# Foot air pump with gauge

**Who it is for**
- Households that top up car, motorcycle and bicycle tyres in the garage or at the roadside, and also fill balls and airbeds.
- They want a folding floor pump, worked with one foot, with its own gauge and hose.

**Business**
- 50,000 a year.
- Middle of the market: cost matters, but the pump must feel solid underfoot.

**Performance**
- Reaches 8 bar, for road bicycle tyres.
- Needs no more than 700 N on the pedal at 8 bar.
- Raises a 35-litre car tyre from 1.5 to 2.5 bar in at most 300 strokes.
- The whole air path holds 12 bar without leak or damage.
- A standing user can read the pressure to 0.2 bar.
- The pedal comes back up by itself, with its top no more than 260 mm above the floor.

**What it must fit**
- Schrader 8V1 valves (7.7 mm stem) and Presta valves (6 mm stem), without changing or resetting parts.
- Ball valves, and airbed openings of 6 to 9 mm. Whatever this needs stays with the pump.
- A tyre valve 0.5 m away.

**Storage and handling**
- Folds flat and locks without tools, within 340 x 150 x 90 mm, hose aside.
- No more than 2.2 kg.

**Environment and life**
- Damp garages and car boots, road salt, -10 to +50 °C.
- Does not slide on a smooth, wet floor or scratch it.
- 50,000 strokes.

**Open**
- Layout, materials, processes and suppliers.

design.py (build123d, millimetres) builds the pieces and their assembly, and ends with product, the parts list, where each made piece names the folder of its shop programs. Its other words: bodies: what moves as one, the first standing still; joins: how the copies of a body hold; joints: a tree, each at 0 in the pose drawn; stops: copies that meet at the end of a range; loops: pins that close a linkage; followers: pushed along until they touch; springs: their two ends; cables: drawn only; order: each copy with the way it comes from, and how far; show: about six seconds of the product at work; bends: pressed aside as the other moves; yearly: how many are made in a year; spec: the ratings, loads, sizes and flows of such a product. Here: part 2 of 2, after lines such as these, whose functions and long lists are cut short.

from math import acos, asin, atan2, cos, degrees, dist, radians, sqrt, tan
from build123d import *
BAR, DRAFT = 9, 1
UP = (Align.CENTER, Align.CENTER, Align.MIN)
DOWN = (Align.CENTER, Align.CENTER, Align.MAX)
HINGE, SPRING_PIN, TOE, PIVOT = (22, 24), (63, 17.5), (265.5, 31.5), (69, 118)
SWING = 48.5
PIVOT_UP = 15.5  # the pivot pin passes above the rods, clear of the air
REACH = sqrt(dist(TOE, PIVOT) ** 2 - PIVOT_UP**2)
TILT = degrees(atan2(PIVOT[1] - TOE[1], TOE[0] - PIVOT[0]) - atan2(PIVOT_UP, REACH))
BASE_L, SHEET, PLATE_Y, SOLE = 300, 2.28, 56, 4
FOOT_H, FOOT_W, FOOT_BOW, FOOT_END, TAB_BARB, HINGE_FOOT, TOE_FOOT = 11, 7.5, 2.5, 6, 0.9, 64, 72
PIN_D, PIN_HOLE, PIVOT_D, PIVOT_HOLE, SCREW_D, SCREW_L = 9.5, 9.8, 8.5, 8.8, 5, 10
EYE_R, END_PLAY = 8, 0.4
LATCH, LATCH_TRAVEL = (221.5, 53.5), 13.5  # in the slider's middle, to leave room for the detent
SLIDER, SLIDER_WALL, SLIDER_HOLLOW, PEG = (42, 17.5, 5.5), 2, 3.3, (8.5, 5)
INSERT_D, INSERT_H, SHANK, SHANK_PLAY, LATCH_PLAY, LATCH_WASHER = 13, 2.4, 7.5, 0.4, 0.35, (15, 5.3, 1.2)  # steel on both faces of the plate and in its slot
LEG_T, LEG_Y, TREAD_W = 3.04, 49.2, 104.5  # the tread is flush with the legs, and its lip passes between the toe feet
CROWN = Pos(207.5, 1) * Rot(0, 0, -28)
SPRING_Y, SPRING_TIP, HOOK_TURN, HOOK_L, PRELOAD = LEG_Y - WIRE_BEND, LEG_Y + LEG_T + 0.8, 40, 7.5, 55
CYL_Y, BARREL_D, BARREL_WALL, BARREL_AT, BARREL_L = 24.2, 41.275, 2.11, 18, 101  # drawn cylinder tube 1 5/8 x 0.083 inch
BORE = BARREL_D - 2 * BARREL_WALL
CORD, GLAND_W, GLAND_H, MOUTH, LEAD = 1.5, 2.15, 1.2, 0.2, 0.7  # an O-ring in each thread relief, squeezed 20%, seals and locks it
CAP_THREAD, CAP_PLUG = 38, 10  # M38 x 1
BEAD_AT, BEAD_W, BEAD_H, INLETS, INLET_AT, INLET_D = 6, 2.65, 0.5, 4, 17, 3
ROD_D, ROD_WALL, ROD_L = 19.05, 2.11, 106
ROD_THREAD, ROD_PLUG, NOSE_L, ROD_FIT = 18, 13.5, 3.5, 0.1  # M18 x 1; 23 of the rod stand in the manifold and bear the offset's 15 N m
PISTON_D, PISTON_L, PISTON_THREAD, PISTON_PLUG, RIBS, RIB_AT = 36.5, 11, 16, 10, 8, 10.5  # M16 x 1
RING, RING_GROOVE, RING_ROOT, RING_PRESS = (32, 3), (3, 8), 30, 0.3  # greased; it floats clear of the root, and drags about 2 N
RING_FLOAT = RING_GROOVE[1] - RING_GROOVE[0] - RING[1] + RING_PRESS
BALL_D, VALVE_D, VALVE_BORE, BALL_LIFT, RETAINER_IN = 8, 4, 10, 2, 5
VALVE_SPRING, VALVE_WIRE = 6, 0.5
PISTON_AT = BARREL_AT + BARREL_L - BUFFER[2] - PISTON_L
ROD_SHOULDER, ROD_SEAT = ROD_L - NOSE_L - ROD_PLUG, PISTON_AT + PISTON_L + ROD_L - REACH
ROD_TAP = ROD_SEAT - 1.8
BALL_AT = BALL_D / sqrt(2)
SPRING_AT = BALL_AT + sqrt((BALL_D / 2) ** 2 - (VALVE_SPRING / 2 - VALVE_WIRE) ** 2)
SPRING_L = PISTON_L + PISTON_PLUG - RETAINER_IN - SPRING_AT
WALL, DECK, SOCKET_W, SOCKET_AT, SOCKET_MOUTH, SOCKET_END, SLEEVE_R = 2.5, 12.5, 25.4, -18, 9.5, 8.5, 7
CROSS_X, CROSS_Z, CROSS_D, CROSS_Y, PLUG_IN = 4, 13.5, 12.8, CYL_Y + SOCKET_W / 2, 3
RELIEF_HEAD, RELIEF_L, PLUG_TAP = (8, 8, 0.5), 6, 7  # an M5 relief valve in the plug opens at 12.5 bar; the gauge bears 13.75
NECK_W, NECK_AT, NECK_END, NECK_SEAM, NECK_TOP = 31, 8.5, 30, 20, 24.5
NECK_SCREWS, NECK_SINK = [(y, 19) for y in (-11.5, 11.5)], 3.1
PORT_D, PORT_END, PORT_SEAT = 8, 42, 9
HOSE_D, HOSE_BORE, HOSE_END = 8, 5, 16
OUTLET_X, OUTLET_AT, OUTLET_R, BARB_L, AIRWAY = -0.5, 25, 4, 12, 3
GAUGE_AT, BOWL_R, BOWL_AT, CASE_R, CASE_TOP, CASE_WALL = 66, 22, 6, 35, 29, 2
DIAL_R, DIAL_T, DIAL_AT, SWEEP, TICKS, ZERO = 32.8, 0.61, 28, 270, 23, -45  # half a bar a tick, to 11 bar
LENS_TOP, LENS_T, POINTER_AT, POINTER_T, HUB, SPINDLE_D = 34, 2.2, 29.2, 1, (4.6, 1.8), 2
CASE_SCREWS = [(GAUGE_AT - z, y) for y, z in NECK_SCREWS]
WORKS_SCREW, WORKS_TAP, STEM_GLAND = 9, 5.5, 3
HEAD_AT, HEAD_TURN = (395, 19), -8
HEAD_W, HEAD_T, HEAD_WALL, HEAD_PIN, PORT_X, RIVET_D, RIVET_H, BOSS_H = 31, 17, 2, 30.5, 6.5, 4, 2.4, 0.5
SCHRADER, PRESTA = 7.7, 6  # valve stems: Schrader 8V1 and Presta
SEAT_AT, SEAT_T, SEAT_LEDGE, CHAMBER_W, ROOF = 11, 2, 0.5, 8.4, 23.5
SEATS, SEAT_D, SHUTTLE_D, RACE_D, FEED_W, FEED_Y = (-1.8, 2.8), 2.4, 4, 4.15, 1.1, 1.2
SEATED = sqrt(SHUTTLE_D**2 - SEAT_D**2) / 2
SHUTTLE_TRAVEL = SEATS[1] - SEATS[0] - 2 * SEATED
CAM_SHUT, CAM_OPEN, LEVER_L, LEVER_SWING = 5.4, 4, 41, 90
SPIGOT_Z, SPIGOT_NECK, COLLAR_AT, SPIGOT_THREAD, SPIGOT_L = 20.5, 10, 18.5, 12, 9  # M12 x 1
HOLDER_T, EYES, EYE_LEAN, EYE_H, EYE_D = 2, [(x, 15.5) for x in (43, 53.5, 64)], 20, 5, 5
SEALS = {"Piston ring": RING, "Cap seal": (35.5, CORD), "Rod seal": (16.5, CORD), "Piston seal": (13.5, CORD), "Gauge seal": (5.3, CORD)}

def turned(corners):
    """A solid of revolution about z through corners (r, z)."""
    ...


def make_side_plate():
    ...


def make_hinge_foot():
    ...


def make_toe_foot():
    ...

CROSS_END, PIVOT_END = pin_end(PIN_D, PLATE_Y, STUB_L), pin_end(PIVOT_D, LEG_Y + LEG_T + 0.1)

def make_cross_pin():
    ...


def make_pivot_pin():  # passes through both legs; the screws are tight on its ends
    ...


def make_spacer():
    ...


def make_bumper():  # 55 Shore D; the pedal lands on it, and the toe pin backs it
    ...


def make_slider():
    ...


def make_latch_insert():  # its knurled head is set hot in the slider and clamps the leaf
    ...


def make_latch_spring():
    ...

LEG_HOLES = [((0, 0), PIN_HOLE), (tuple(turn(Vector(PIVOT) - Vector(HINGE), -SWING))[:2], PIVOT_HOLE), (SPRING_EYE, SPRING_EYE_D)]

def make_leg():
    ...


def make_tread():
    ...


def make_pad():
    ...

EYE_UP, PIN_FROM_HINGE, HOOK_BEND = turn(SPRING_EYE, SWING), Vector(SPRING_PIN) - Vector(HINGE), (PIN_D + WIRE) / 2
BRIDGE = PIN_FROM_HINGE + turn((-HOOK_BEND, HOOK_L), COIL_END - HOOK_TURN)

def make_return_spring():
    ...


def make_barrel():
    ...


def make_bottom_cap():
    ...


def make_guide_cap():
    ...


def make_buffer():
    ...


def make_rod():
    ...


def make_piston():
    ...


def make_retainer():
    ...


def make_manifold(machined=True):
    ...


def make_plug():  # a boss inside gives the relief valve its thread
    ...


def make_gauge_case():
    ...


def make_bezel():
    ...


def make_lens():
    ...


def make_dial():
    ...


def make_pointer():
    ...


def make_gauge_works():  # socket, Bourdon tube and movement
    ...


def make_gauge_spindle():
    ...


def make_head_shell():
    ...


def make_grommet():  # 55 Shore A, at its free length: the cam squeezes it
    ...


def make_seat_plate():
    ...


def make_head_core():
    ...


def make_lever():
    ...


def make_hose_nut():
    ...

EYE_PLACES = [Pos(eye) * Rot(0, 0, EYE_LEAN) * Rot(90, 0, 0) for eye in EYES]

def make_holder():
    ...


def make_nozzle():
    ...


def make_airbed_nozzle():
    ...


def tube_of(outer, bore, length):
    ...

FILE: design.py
def screw(d, length, head, high, edge, key=0, flange=0):
    with BuildPart() as part:
        if flange:
            Cylinder(flange / 2, 0.8, align=UP)
        add(turned([(0, -length), (d / 2 - 0.5, -length), (d / 2, 0.5 - length), (d / 2, 0), (head / 2, 0), (head / 2, high, edge), (0, high)]))
        with BuildSketch(Plane.XY.offset(high)):
            if key:
                RegularPolygon(key / 2, 6, major_radius=False)
            else:
                Rectangle(2.8, 0.7)
                Rectangle(0.7, 2.8)
        extrude(amount=-0.6 * high, mode=Mode.SUBTRACT)
    return part.part

def ball_needle():
    r, h = EYE_D / 2, EYE_H / 2
    return turned([(2.5, -h - 6), (SCHRADER / 2, -h - 6, 0.5), (SCHRADER / 2, -h), (r, -h), (r, h), (1, h + 1), (1, 26), (0.6, 26), (0.6, -h - 1), (2.5, -h - 2)])


def ferrule():
    outer, long = HOSE_D + 0.6, 7
    with BuildPart() as ring:
        add(tube_of(outer, HOSE_D - 0.4, long))
        with Locations((0.4 - outer / 2, 0)):  # the ear, pinched from below
            Box(2.5, 3, long, align=(Align.MAX, Align.CENTER, Align.MIN))
    return ring.part


def relief_valve():  # drawn shut, without the ball and spring inside; air leaves by the key's socket
    with BuildPart() as valve:
        add(screw(SCREW_D, RELIEF_L, *RELIEF_HEAD, key=4))
        Cylinder(1, RELIEF_L, align=DOWN, mode=Mode.SUBTRACT)
    return valve.part


def rivet():
    r, head, grip = RIVET_D / 2, 3.5, HEAD_T + 2 * BOSS_H
    return turned([(0, 1.5 - grip), (r - 0.5, 1.5 - grip), (r - 0.5, -grip - RIVET_H / 2, 0.5), (r + 1, -grip - RIVET_H / 2, 0.5), (r + 1, -grip),
                   (r, -grip), (r, 0), (head, 0), (head, RIVET_H, 2.3), (0, RIVET_H)])


def o_ring(name):
    bore, cord = SEALS[name]
    return Torus((bore + cord) / 2, cord / 2)


# ---------------------------------------------------------------- places
def side(point, y):
    """At (x, z) and y; the piece's z points to -y."""
    return Pos(point[0], y, point[1]) * Rot(90, 0, 0)


def both(point, y):
    """On the near and the far side; the piece's z points outward."""
    return [side(point, -y), side(point, y) * Rot(180, 0, 0)]


def twin(along):
    return [CYLINDERS * Pos(0, y, along) for y in (-CYL_Y, CYL_Y)]


def at(place, x=0, y=0, z=0):
    return list((place * Pos(x, y, z)).position)


def way(place, x=0, y=0, z=0):
    return list((place * Pos(x, y, z)).position - place.position)


ARM = side(HINGE, 0) * Rot(0, 0, SWING)
CYLINDERS = Pos(TOE[0], 0, TOE[1]) * Rot(0, TILT - 90, 0)
MANIFOLD = CYLINDERS * Pos(0, 0, REACH)
GAUGE = MANIFOLD * Pos(0, 0, GAUGE_AT) * Rot(0, 90, 0)
OUTLET = MANIFOLD * Pos(OUTLET_X, 0, OUTLET_AT)
HEAD = Pos(*HEAD_AT, HEAD_T / 2 + BOSS_H + RIVET_H / 2) * Rot(0, 0, HEAD_TURN - 90) * Rot(90, 0, 0)
SPIGOT = HEAD * Pos(COLLAR_AT, 0, SPIGOT_Z) * Rot(0, 90, 0)
HOLDER = SPIGOT * Pos(0, 0, HOLDER_T / 2) * Rot(0, 180, 0)
SHUTTLE = HEAD * Pos(SEATS[1] - SEATED, 0, SPIGOT_Z)

if __name__ == "__main__":
    plate, leg, pin, slider, insert, leaf = make_side_plate(), make_leg(), make_cross_pin(), make_slider(), make_latch_insert(), make_latch_spring()
    hinge_foot, toe_foot, spacer, bumper, buffer = make_hinge_foot(), make_toe_foot(), make_spacer(), make_bumper(), make_buffer()
    barrel, bottom_cap, guide_cap, rod, piston, retainer = make_barrel(), make_bottom_cap(), make_guide_cap(), make_rod(), make_piston(), make_retainer()
    button, flanged = (screw(SCREW_D, SCREW_L, 9.5, 2.75, 2.2, key=3, flange=d) for d in (0, 11.8))
    hose_end = tube_of(HOSE_D, HOSE_BORE, HOSE_END)
    feet = [Pos(0, -PLATE_Y - SHEET / 2), Pos(0, PLATE_Y + SHEET / 2) * Rot(0, 0, 180)]
    inward = Rot(180, 0, 0)
    latches = [p * inward for p in both(LATCH, PLATE_Y + SHEET + LATCH_PLAY)]
    assembly = Compound(children=[
        *[side((0, 0), y) * plate for y in (-PLATE_Y, PLATE_Y + SHEET)],  # Side plate
        *[Pos(HINGE_FOOT / 2, 0) * p * hinge_foot for p in feet],  # Hinge foot
        *[Pos(BASE_L - TOE_FOOT / 2, 0) * p * toe_foot for p in feet],  # Toe foot
        *[side(p, 0) * pin for p in (HINGE, SPRING_PIN, TOE)],  # Cross pin
        *[p * button for centre in (HINGE, SPRING_PIN, TOE) for p in both(centre, PLATE_Y + SHEET)],  # Screw
        *[p * spacer for p in both(HINGE, (PLATE_Y + LEG_Y + LEG_T) / 2)],  # Spacer
        *[p * bumper for p in both(TOE, CYL_Y + PLATE_Y / 2 - END_PLAY / 4)],  # Bumper
        *[p * slider for p in latches],  # Slider
        *[p * insert for p in latches],  # Latch insert
        *[p * leaf for p in latches],  # Latch spring
        *[p * inward * tube_of(*LATCH_WASHER) for p in both(LATCH, PLATE_Y)],  # Latch washer
        *[p * inward * screw(SCREW_D, 6, *PEG, 0.5, key=4) for p in both(LATCH, PLATE_Y - LATCH_WASHER[2])],  # Latch screw
        *[ARM * Pos(0, 0, z) * leg for z in (LEG_Y, -LEG_Y - LEG_T)],  # Leg
        ARM * CROWN * make_tread(),  # Tread-1
        ARM * CROWN * make_pad(),  # Pad-1
        side(PIVOT, 0) * make_pivot_pin(),  # Pivot pin-1
        *[p * flanged for p in both(PIVOT, PIVOT_END[-1][1])],  # Pivot screw
        side(HINGE, 0) * make_return_spring(),  # Return spring-1
        *[p * bottom_cap for p in twin(0)],  # Bottom cap
        *[p * o_ring("Cap seal") for p in twin(BARREL_AT + GLAND_W / 2)],  # Cap seal
        *[p * barrel for p in twin(BARREL_AT)],  # Barrel
        *[p * guide_cap for p in twin(BARREL_AT + BARREL_L)],  # Guide cap
        *[p * buffer for p in twin(PISTON_AT + PISTON_L)],  # Buffer
        *[p * piston for p in twin(PISTON_AT)],  # Piston
        *[p * o_ring("Piston ring") for p in twin(PISTON_AT + RING_GROOVE[1] - RING[1] / 2 + RING_PRESS)],  # Piston ring
        *[p * Sphere(BALL_D / 2) for p in twin(PISTON_AT + BALL_AT)],  # Check ball
        *[p * tube_of(VALVE_SPRING, VALVE_SPRING - 2 * VALVE_WIRE, SPRING_L) for p in twin(PISTON_AT + SPRING_AT)],  # Valve spring
        *[p * retainer for p in twin(PISTON_AT + PISTON_L + PISTON_PLUG)],  # Retainer
        *[p * o_ring("Piston seal") for p in twin(PISTON_AT + PISTON_L + GLAND_W / 2)],  # Piston seal
        *[p * rod for p in twin(PISTON_AT + PISTON_L)],  # Rod
        *[p * o_ring("Rod seal") for p in twin(PISTON_AT + PISTON_L + ROD_SHOULDER + GLAND_W / 2)],  # Rod seal
        MANIFOLD * make_manifold(),  # Manifold-1
        MANIFOLD * Pos(CROSS_X, CROSS_Y, CROSS_Z) * Rot(-90, 0, 0) * make_plug(),  # Plug-1
        MANIFOLD * Pos(CROSS_X, CROSS_Y, CROSS_Z) * Rot(-90, 0, 0) * relief_valve(),  # Relief valve-1
        GAUGE * make_gauge_case(),  # Gauge case-1
        *[GAUGE * Pos(*p, NECK_TOP - NECK_SINK) * screw(2.9, 9.5, 5.5, 2.4, 1.5) for p in CASE_SCREWS],  # Neck screw
        GAUGE * make_gauge_works(),  # Gauge works-1
        GAUGE * Pos(0, 0, POINTER_AT) * make_gauge_spindle(),  # Gauge spindle-1
        MANIFOLD * Pos(DECK, 0, PORT_END - STEM_GLAND - GLAND_W / 2) * o_ring("Gauge seal"),  # Gauge seal-1
        *[GAUGE * Pos(0, y, BOWL_AT) * inward * screw(3, 6, 5.6, 2.4, 1.5) for y in (-WORKS_SCREW, WORKS_SCREW)],  # Works screw
        GAUGE * Pos(0, 0, DIAL_AT) * make_dial(),  # Dial-1
        GAUGE * Pos(0, 0, POINTER_AT) * Rot(0, 0, ZERO) * make_pointer(),  # Pointer-1
        GAUGE * make_lens(),  # Lens-1
        GAUGE * make_bezel(),  # Bezel-1
        *[p * hose_end for p in (OUTLET, SPIGOT * Pos(0, 0, SPIGOT_L))],  # Hose end
        OUTLET * Pos(0, 0, 2) * ferrule(),  # Ferrule-1
        HEAD * make_head_shell(),  # Head shell-1
        HEAD * Pos(0, 0, HEAD_WALL) * make_grommet(),  # Grommet-1
        HEAD * Pos(0, 0, SEAT_AT) * make_seat_plate(),  # Seat plate-1
        SHUTTLE * Sphere(SHUTTLE_D / 2),  # Shuttle ball-1
        HEAD * make_head_core(),  # Head core-1
        HEAD * Pos(0, 0, HEAD_PIN) * make_lever(),  # Lever-1
        HEAD * Pos(0, HEAD_T / 2 + BOSS_H, HEAD_PIN) * Rot(-90, 0, 0) * rivet(),  # Rivet-1
        SPIGOT * Pos(0, 0, HOLDER_T) * make_hose_nut(),  # Hose nut-1
        HOLDER * make_holder(),  # Holder-1
        HOLDER * EYE_PLACES[0] * make_nozzle(),  # Nozzle-1
        HOLDER * EYE_PLACES[1] * make_airbed_nozzle(),  # Airbed nozzle-1
        HOLDER * EYE_PLACES[2] * ball_needle(),  # Ball needle-1
    ])


def copies(*names, numbers=(1, 2)):
    return [f"{name}-{n}" for name in names for n in numbers]

def put(names, direction=None, travel=30):
    return {"put": [names] if isinstance(names, str) else names, **({"from": list(direction), "travel": travel} if direction else {})}


def slide(name, on, moves, place, axis, travel, back=0, **more):
    return {"name": name, "type": "slide", "on": on, "moves": moves, "at": at(place), "axis": axis, "range": [-back, travel], **more}


def hinge(name, on, moves, place, axis, angle, **more):
    return {"name": name, "type": "hinge", "on": on, "moves": moves, "at": at(place), "axis": axis, "range": [0, angle], **more}


def thread(male, d, start, end, pitch=1):
    start, end = (p if isinstance(p, list) else [0, 0, p] for p in (start, end))
    return {"male": male, "d": d, "pitch": pitch, "from": start, "to": end}


def made(material, finish, *names, **more):
    return {name: {"folder": name.lower().replace(" ", "_"), "material": material, "finish": finish, **more} for name in names}


def bought(title, material, finish, grams, **more):
    return {"bought": title, "material": material, "finish": finish, "grams": grams, **more}


def pair(joint, value):
    return {f"{s} {joint}": value for _, s, _ in SIDES}


SIDES = [(1, "near", [0, -1, 0]), (2, "far", [0, 1, 0])]
ACROSS, ALONG, BACK, ABOVE, BELOW = [0, 1, 0], way(CYLINDERS, z=1), way(CYLINDERS, z=-1), way(CYLINDERS, 1), way(CYLINDERS, -1)

LOW = Vector(HINGE) + Vector(LEG_HOLES[1][0]) - Vector(TOE)
STROKE = REACH - sqrt(LOW.length**2 - PIVOT_UP**2)
ROCK = SWING + TILT - degrees(atan2(LOW.Y, -LOW.X) - asin(PIVOT_UP / LOW.length))
PUSH, RISE = {"pedal": SWING, **pair("valve", BALL_LIFT), **pair("intake", 0)}, {"pedal": 0, **pair("valve", 0), **pair("intake", RING_FLOAT)}
BLACK, GREY, WHITE, STEEL, RUBBER = "black plastic", "#606366 plastic", "white plastic", "zinc steel", "black rubber"
WORKS = "Bourdon gauge works 0 to 11 bar, unharmed by 13.75 bar, with plug-in socket and knurled spindle"

product = {
    "name": "Twin-cylinder foot pump",
    "yearly": 50000,
    "pieces": {
        **made("structural steel S355", "black paint", "Side plate", "Leg", "Tread"),
        **made("bolt steel 23MnB4", STEEL, "Cross pin", "Pivot pin"),
        **made("cold-heading steel C10C", STEEL, "Latch insert"),
        **made("stainless spring steel 301", "stainless steel", "Latch spring", flexible=True),
        **made("spring steel", STEEL, "Return spring", flexible=True),  # its outer legs are sprung into the arm
        **made("stainless steel 304", "stainless steel", "Valve spring"),
        **made("rubber EPDM", RUBBER, "Hinge foot", "Toe foot", "Pad"),
        **made("rubber NBR", RUBBER, "Grommet", "Buffer"),
        **made("TPU", BLACK, "Bumper"),
        **made("aluminium 6063-T6", "#2a76b8 anodised", "Barrel", threads=[thread(False, CAP_THREAD, GLAND_W, CAP_PLUG + 1.5)]),
        **made("PA6-GF30", BLACK, "Bottom cap", threads=[thread(True, CAP_THREAD, BARREL_AT + CAP_PLUG, BARREL_AT + GLAND_W)]),
        **made("acetal (POM)", WHITE, "Piston", threads=[thread(True, PISTON_THREAD, PISTON_L + PISTON_PLUG, PISTON_L + GLAND_W)]),
        **made("mild steel S235", "chrome", "Rod", threads=[thread(False, PISTON_THREAD, GLAND_W, PISTON_PLUG + 1.5),
                                                            thread(True, ROD_THREAD, ROD_L - NOSE_L, ROD_SHOULDER + GLAND_W + 1)]),
        **made("PA6-GF30", BLACK, "Manifold", threads=[thread(False, ROD_THREAD, [0, y, SOCKET_AT + SOCKET_MOUTH], [0, y, ROD_TAP]) for y in (-CYL_Y, CYL_Y)]),
        **made("PA6-GF30", BLACK, "Head core", threads=[thread(True, SPIGOT_THREAD, [COLLAR_AT + SPIGOT_L, 0, SPIGOT_Z], [COLLAR_AT + 1.5, 0, SPIGOT_Z])]),
        **made("PA6", BLACK, "Hose nut", threads=[thread(False, SPIGOT_THREAD, 0, SPIGOT_L)]),
        **made("PA6-GF30", BLACK, "Plug", threads=[thread(False, SCREW_D, 0, -PLUG_TAP, 0.8)]),
        **made("PA6-GF30", BLACK, "Gauge case", "Head shell", "Seat plate"),
        **made("PA6-GF30", GREY, "Lever", "Slider"),
        **made("acetal (POM)", BLACK, "Spacer", "Guide cap"),
        **made("acetal (POM)", WHITE, "Retainer"),
        **made("acetal (POM)", "#f0b428 plastic", "Pointer"),
        **made("ABS", BLACK, "Bezel"),
        **made("PC", "clear", "Lens"),
        **made("aluminium 5052-H32", "dark grey anodised", "Dial"),
        **made("LDPE", WHITE, "Holder", flexible=True),  # a thin tether
        **made("PP", WHITE, "Nozzle", "Airbed nozzle"),
        "Screw": {"bought": f"ISO7380 M{SCREW_D}x{SCREW_L} with locking patch", "finish": STEEL},
        "Pivot screw": bought(f"flanged button head screw M{SCREW_D} x {SCREW_L} with locking patch", "bolt steel 23MnB4", STEEL, 2.8,
                              threads=[thread(True, SCREW_D, 0, -SCREW_L, 0.8)]),
        "Latch screw": {"bought": "ISO4762 M5x6 with locking patch", "finish": STEEL},
        "Latch washer": bought("wide washer DIN 9021, 5.3 x 15 x 1.2", "mild steel S235", "blackened steel", 1.5),
        "Neck screw": {"bought": "TAPPING 2.9x9.5", "finish": "blackened steel"},
        "Works screw": {"bought": "ISO7045 M3x6 with locking patch"},
        "Rivet": bought("semi-tubular rivet 4 x 20, round head", "cold-heading steel C10C", "blackened steel", 2.4, set=True),  # drawn with its end rolled over
        "Relief valve": bought(f"miniature relief valve M{SCREW_D}, set to 12.5 bar, with sealing and locking patch", "brass", "brass", 3,
                               threads=[thread(True, SCREW_D, 0, -RELIEF_L, 0.8)]),
        "Check ball": bought(f"rubber valve ball {BALL_D}", "rubber NBR", RUBBER, 0.35),
        **{name: {"bought": f"ORING {bore}x{cord}", "material": "rubber NBR"} for name, (bore, cord) in SEALS.items()},
        "Gauge works": bought(WORKS, "brass", "brass", 35, threads=[thread(False, 3, [0, y, BOWL_AT + CASE_WALL], [0, y, BOWL_AT + CASE_WALL + WORKS_TAP], 0.5)
                                                                    for y in (-WORKS_SCREW, WORKS_SCREW)]),
        "Gauge spindle": bought(WORKS, "brass", "brass", 0.3),
        "Hose end": bought(f"braided air hose {HOSE_D} x {HOSE_BORE}, 20 bar", "rubber NBR", RUBBER, 1),  # both ends and the cable between are one hose
        "Ferrule": bought(f"one-ear crimp ferrule for {HOSE_D} hose", "stainless steel 304", "stainless steel", 1),  # drawn crimped
        "Shuttle ball": bought(f"rubber valve ball {SHUTTLE_D}", "rubber NBR", RUBBER, 0.05),
        "Ball needle": bought("ball inflating needle, 8V1 stem", "brass", "nickel", 2.5),
    },
    "bodies": {
        "frame": [],  # also takes the head's shell, grommet and rivet, though the head lies free at the hose's end
        "arm": [*copies("Leg", "Pivot screw"), "Tread-1", "Pad-1", "Pivot pin-1"],
        "rods": [*copies("Rod", "Piston", "Retainer", "Piston seal", "Rod seal", "Valve spring", "Neck screw", "Works screw"),
                 *copies("Manifold", "Plug", "Relief valve", "Gauge case", "Gauge works", "Gauge seal", "Dial", "Lens", "Bezel", "Hose end", "Ferrule", numbers=[1])],
        **{f"{s} {body}": copies(*names, numbers=[n]) for n, s, _ in SIDES for body, names in
           [("barrel", ["Bottom cap", "Cap seal", "Barrel", "Guide cap", "Buffer"]), ("ring", ["Piston ring"]),
            ("ball", ["Check ball"]), ("slider", ["Slider", "Latch insert", "Latch spring", "Latch washer", "Latch screw"])]},
        "pointer": ["Gauge spindle-1", "Pointer-1"],
        "core": [*copies("Head core", "Seat plate", "Hose nut", "Holder", "Nozzle", "Airbed nozzle", "Ball needle", numbers=[1]), "Hose end-2"],
        "lever": ["Lever-1"],
        "shuttle": ["Shuttle ball-1"],
    },
    "joins": [
        *[[f"{a}-{n}", f"{b}-{n}", "snap"] for n in (1, 2) for a, b in
          [("Hinge foot", "Side plate"), ("Toe foot", "Side plate"), ("Guide cap", "Barrel"), ("Retainer", "Piston")]],
        *[[f"{a}-{n}", f"{b}-{n}", "press"] for n in (1, 2) for a, b in [("Latch insert", "Slider"), ("Buffer", "Guide cap")]],
        ["Tread-1", "Leg-1", "weld"], ["Tread-1", "Leg-2", "weld"],  # MIG fillets inside; their beads are left out
        ["Plug-1", "Manifold-1", "weld"], ["Seat plate-1", "Head core-1", "weld"],  # ultrasonic, drawn with their shear bands unmelted
        ["Pad-1", "Tread-1", "snap"], ["Bezel-1", "Gauge case-1", "snap"], ["Pointer-1", "Gauge spindle-1", "press"],
        ["Hose end-1", "Manifold-1", "press"], ["Ferrule-1", "Hose end-1", "crimp"], ["Hose end-2", "Head core-1", "press"],  # stretched over barbs
        *[[name, "Holder-1", "snap"] for name in ("Nozzle-1", "Airbed nozzle-1")], ["Ball needle-1", "Holder-1", "press"],  # all three pull out by hand for use
    ],
    "joints": [
        hinge("pedal", "frame", "arm", side(HINGE, 0), ACROSS, SWING),
        hinge("pivot", "arm", "rods", side(PIVOT, 0), [0, -1, 0], ROCK),
        *[joint for n, s, _ in SIDES for joint in (
            slide(f"{s} stroke", "rods", f"{s} barrel", twin(PISTON_AT)[n - 1], ALONG, STROKE),
            slide(f"{s} intake", "rods", f"{s} ring", twin(PISTON_AT)[n - 1], BACK, RING_FLOAT, holds_by="load"),
            slide(f"{s} valve", "rods", f"{s} ball", twin(PISTON_AT + BALL_AT)[n - 1], ALONG, BALL_LIFT, holds_by="load"),
            slide(f"{s} latch", "frame", f"{s} slider", both(LATCH, PLATE_Y)[n - 1], [-1, 0, 0], LATCH_TRAVEL,
                  after={"pedal": SWING}, holds_by=[f"Latch spring-{n}", f"Side plate-{n}"]))],  # with the pedal up only the detent keeps it open
        hinge("reading", "rods", "pointer", GAUGE * Pos(0, 0, DIAL_AT), BELOW, SWEEP, holds_by="load"),
        slide("release", "frame", "core", HEAD * Pos(0, 0, SPIGOT_Z), way(HEAD, z=1), CAM_SHUT - CAM_OPEN, back=0.25),  # the cam locks past centre
        slide("shuttle", "core", "shuttle", SHUTTLE, way(HEAD, -1), SHUTTLE_TRAVEL, holds_by="load"),
        hinge("lever", "frame", "lever", HEAD * Pos(0, 0, HEAD_PIN), way(HEAD, y=-1), LEVER_SWING, holds_by=["Lever-1", "Head core-1"]),
    ],
    "loops": [{"between": [f"{s} barrel", "frame"], "at": at(twin(0)[n - 1]), "axis": ACROSS} for n, s, _ in SIDES],
    "stops": [{"joint": joint, "at": end, "between": copies(*names, numbers=[n])} for n, s, _ in SIDES for joint, end, *names in
              [("pedal", 0, "Piston", "Buffer"), ("pedal", SWING, "Leg", "Bumper"),
               (f"{s} latch", 0, "Latch insert", "Side plate"), (f"{s} latch", LATCH_TRAVEL, "Latch insert", "Side plate")]],
    "bends": [copies("Latch spring", "Side plate", numbers=[n]) for n in (1, 2)],
    "followers": [{"joint": "release", "between": ["Head core-1", "Lever-1"], "toward": 1}],  # the grommet is its spring
    "springs": [*[{"copy": "Return spring-1", "from": ["frame", at(side(HINGE, 0), *BRIDGE)],  # one wire, listed once for each of its coils
                   "to": ["arm", at(side(HINGE, y), *EYE_UP)]} for y in (-SPRING_TIP, SPRING_TIP)],
                *[{"copy": f"Valve spring-{n}", "from": ["rods", at(twin(PISTON_AT + SPRING_AT + SPRING_L)[n - 1])],
                   "to": [f"{s} ball", at(twin(PISTON_AT + SPRING_AT)[n - 1])]} for n, s, _ in SIDES]],
    "cables": [{"d": HOSE_D, "finish": RUBBER, "through": [  # the hose between its two ends
        ["rods", at(OUTLET, z=HOSE_END), ALONG], ["rods", [-24, -8, 124], [-0.9, -0.4, -0.1]],
        ["frame", [-44, -55, 77], [0.25, -0.45, -0.85]], ["frame", [32, -111, 20], [0.7, -0.65, -0.25]], ["frame", [135, -198, 4], [0.93, -0.35, 0]],
        ["frame", [242, -179, 4], [0.8, 0.6, 0]], ["frame", [329, -90, 4], [0.52, 0.85, 0]], ["core", at(SPIGOT, z=SPIGOT_L + HOSE_END), way(SPIGOT, z=-1)]]}],
    "order": [
        *[group for n, s, out in SIDES for group in (
            {"group": f"{s} plunger", "steps": [
                put(f"Piston-{n}"), *[put(f"{name}-{n}", ALONG) for name in ("Check ball", "Valve spring", "Retainer", "Piston ring", "Piston seal", "Rod")],
                *[put(f"{name}-{n}", ALONG, 120) for name in ("Buffer", "Guide cap")], put(f"Rod seal-{n}", ALONG)]},
            {"group": f"{s} cylinder", "steps": [put(f"Bottom cap-{n}"), put(f"Cap seal-{n}", ALONG), put(f"Barrel-{n}", ALONG)]},
            {"group": f"{s} slider", "steps": [put(f"Slider-{n}"), *[put(f"{name}-{n}", -Vector(out)) for name in ("Latch spring", "Latch insert")]]},
            {"group": f"{s} side", "steps": [put(f"Side plate-{n}"), put([f"Hinge foot-{n}", f"Toe foot-{n}"], [0, 0, -1]), put(f"@{s} slider", out),
                                             *[put(f"{name}-{n}", -Vector(out)) for name in ("Latch washer", "Latch screw")]]})],
        {"group": "works", "steps": [put(["Gauge works-1", "Gauge spindle-1"]), put("Gauge seal-1", BACK)]},
        {"group": "pump", "steps": [
            put("Manifold-1"), put("Plug-1", ACROSS), put("Relief valve-1", ACROSS), put("Hose end-1", ALONG), put("Ferrule-1", ALONG),
            *[put(f"@{s} {group}", BACK, 40) for _, s, _ in SIDES for group in ("plunger", "cylinder")],
            put("Gauge case-1", ALONG, 50), put(copies("Neck screw"), ABOVE),
            {"put": ["@works"], "path": [way(CYLINDERS, z=7.5), way(CYLINDERS, 40)]}, put(copies("Works screw"), BELOW),
            *[put(f"{name}-1", ABOVE) for name in ("Dial", "Pointer", "Lens", "Bezel")]]},
        {"group": "race", "steps": [put("Seat plate-1"), put("Shuttle ball-1", way(HEAD, -1))]},
        {"group": "core", "steps": [put("Head core-1"), put("@race", way(HEAD, z=-1))]},
        {"group": "head", "steps": [
            put("Head shell-1"), *[put(name, way(HEAD, z=1), 45) for name in ("Grommet-1", "@core", "Lever-1")], put("Rivet-1", way(HEAD, y=1)),
            *[put(name, way(HEAD, 1)) for name in ("Holder-1", "Hose end-2", "Hose nut-1")],  # the hose hangs on the pump by now, with the nut slipped on
            put(["Nozzle-1", "Airbed nozzle-1"], way(HOLDER * EYE_PLACES[0], z=1), 10), put("Ball needle-1", way(HOLDER * EYE_PLACES[0], z=-1))]},
        put("Tread-1"), *[put(f"Leg-{n}", out) for n, _, out in SIDES], put("Pad-1", way(ARM * CROWN, y=1)),
        put("Return spring-1", [-1, 0, 0], 80), put("Cross pin-1", ACROSS, 130), put("@pump", BACK, 200),
        *[put(name, ACROSS, 130) for name in ("Pivot pin-1", "Cross pin-3", "Cross pin-2")],
        *[step for n, s, out in SIDES for step in (
            put(copies("Pivot screw", "Spacer", "Bumper", numbers=[n]), out), put(f"@{s} side", out), put(copies("Screw", numbers=(n, n + 2, n + 4)), out))],
        put("@head", [0, 0, 1]),
    ],
    "spec": {
        "grams": 1970,
        "work": [{"drive": "pedal", "by": "foot", "out": "near stroke", "travel": 70, "newtons": round(BAR / 10 * 2 * Circle(BORE / 2).area)}],
        "loads": [{"joint": "pedal", "newtons": 700}, *[{"in": name, "bar": BAR} for name in ("Barrel-1", "Bottom cap-1", "Rod-1", "Manifold-1", "Head core-1")]],
        "flows": [*[{"of": "air", "bar": BAR, "in": at(twin(PISTON_AT - 5)[n - 1]), "out": at(OUTLET, z=BARB_L - 4),
                     "open": {f"{s} valve": BALL_LIFT}, "shut": {f"{s} valve": 0}, "bore": 2} for n, s, _ in SIDES],
                  {"of": "air", "bar": 0.1, "in": at(twin(BARREL_AT + BARREL_L + 1)[0] * Rot(0, 0, 180 / INLETS), INLET_AT), "out": at(twin(PISTON_AT - 5)[0]),
                   "open": {"near intake": RING_FLOAT}, "shut": {"near intake": 0}},
                  *[{"of": "air", "bar": BAR, "in": at(SPIGOT, z=SPIGOT_L + BARB_L - 4), "out": at(HEAD, x, 0, HEAD_WALL + 2),
                     "open": {"shuttle": ball}, "shut": {"shuttle": SHUTTLE_TRAVEL - ball}, "bore": 2} for x, ball in ((PORT_X, SHUTTLE_TRAVEL), (-PORT_X, 0))]],
    },
    "show": [{"move": {**PUSH, "reading": 50}, "seconds": 1}, {"move": RISE, "seconds": 0.8}, {"move": {**PUSH, "reading": 100}, "seconds": 1},
             {"move": {**pair("latch", LATCH_TRAVEL), **pair("valve", 0)}, "seconds": 0.6}, {"move": {"lever": LEVER_SWING, "reading": 0}, "seconds": 0.8},
             {"move": {**pair("latch", 0), "lever": 0}, "seconds": 0.8}, {"move": RISE, "seconds": 1}],
}
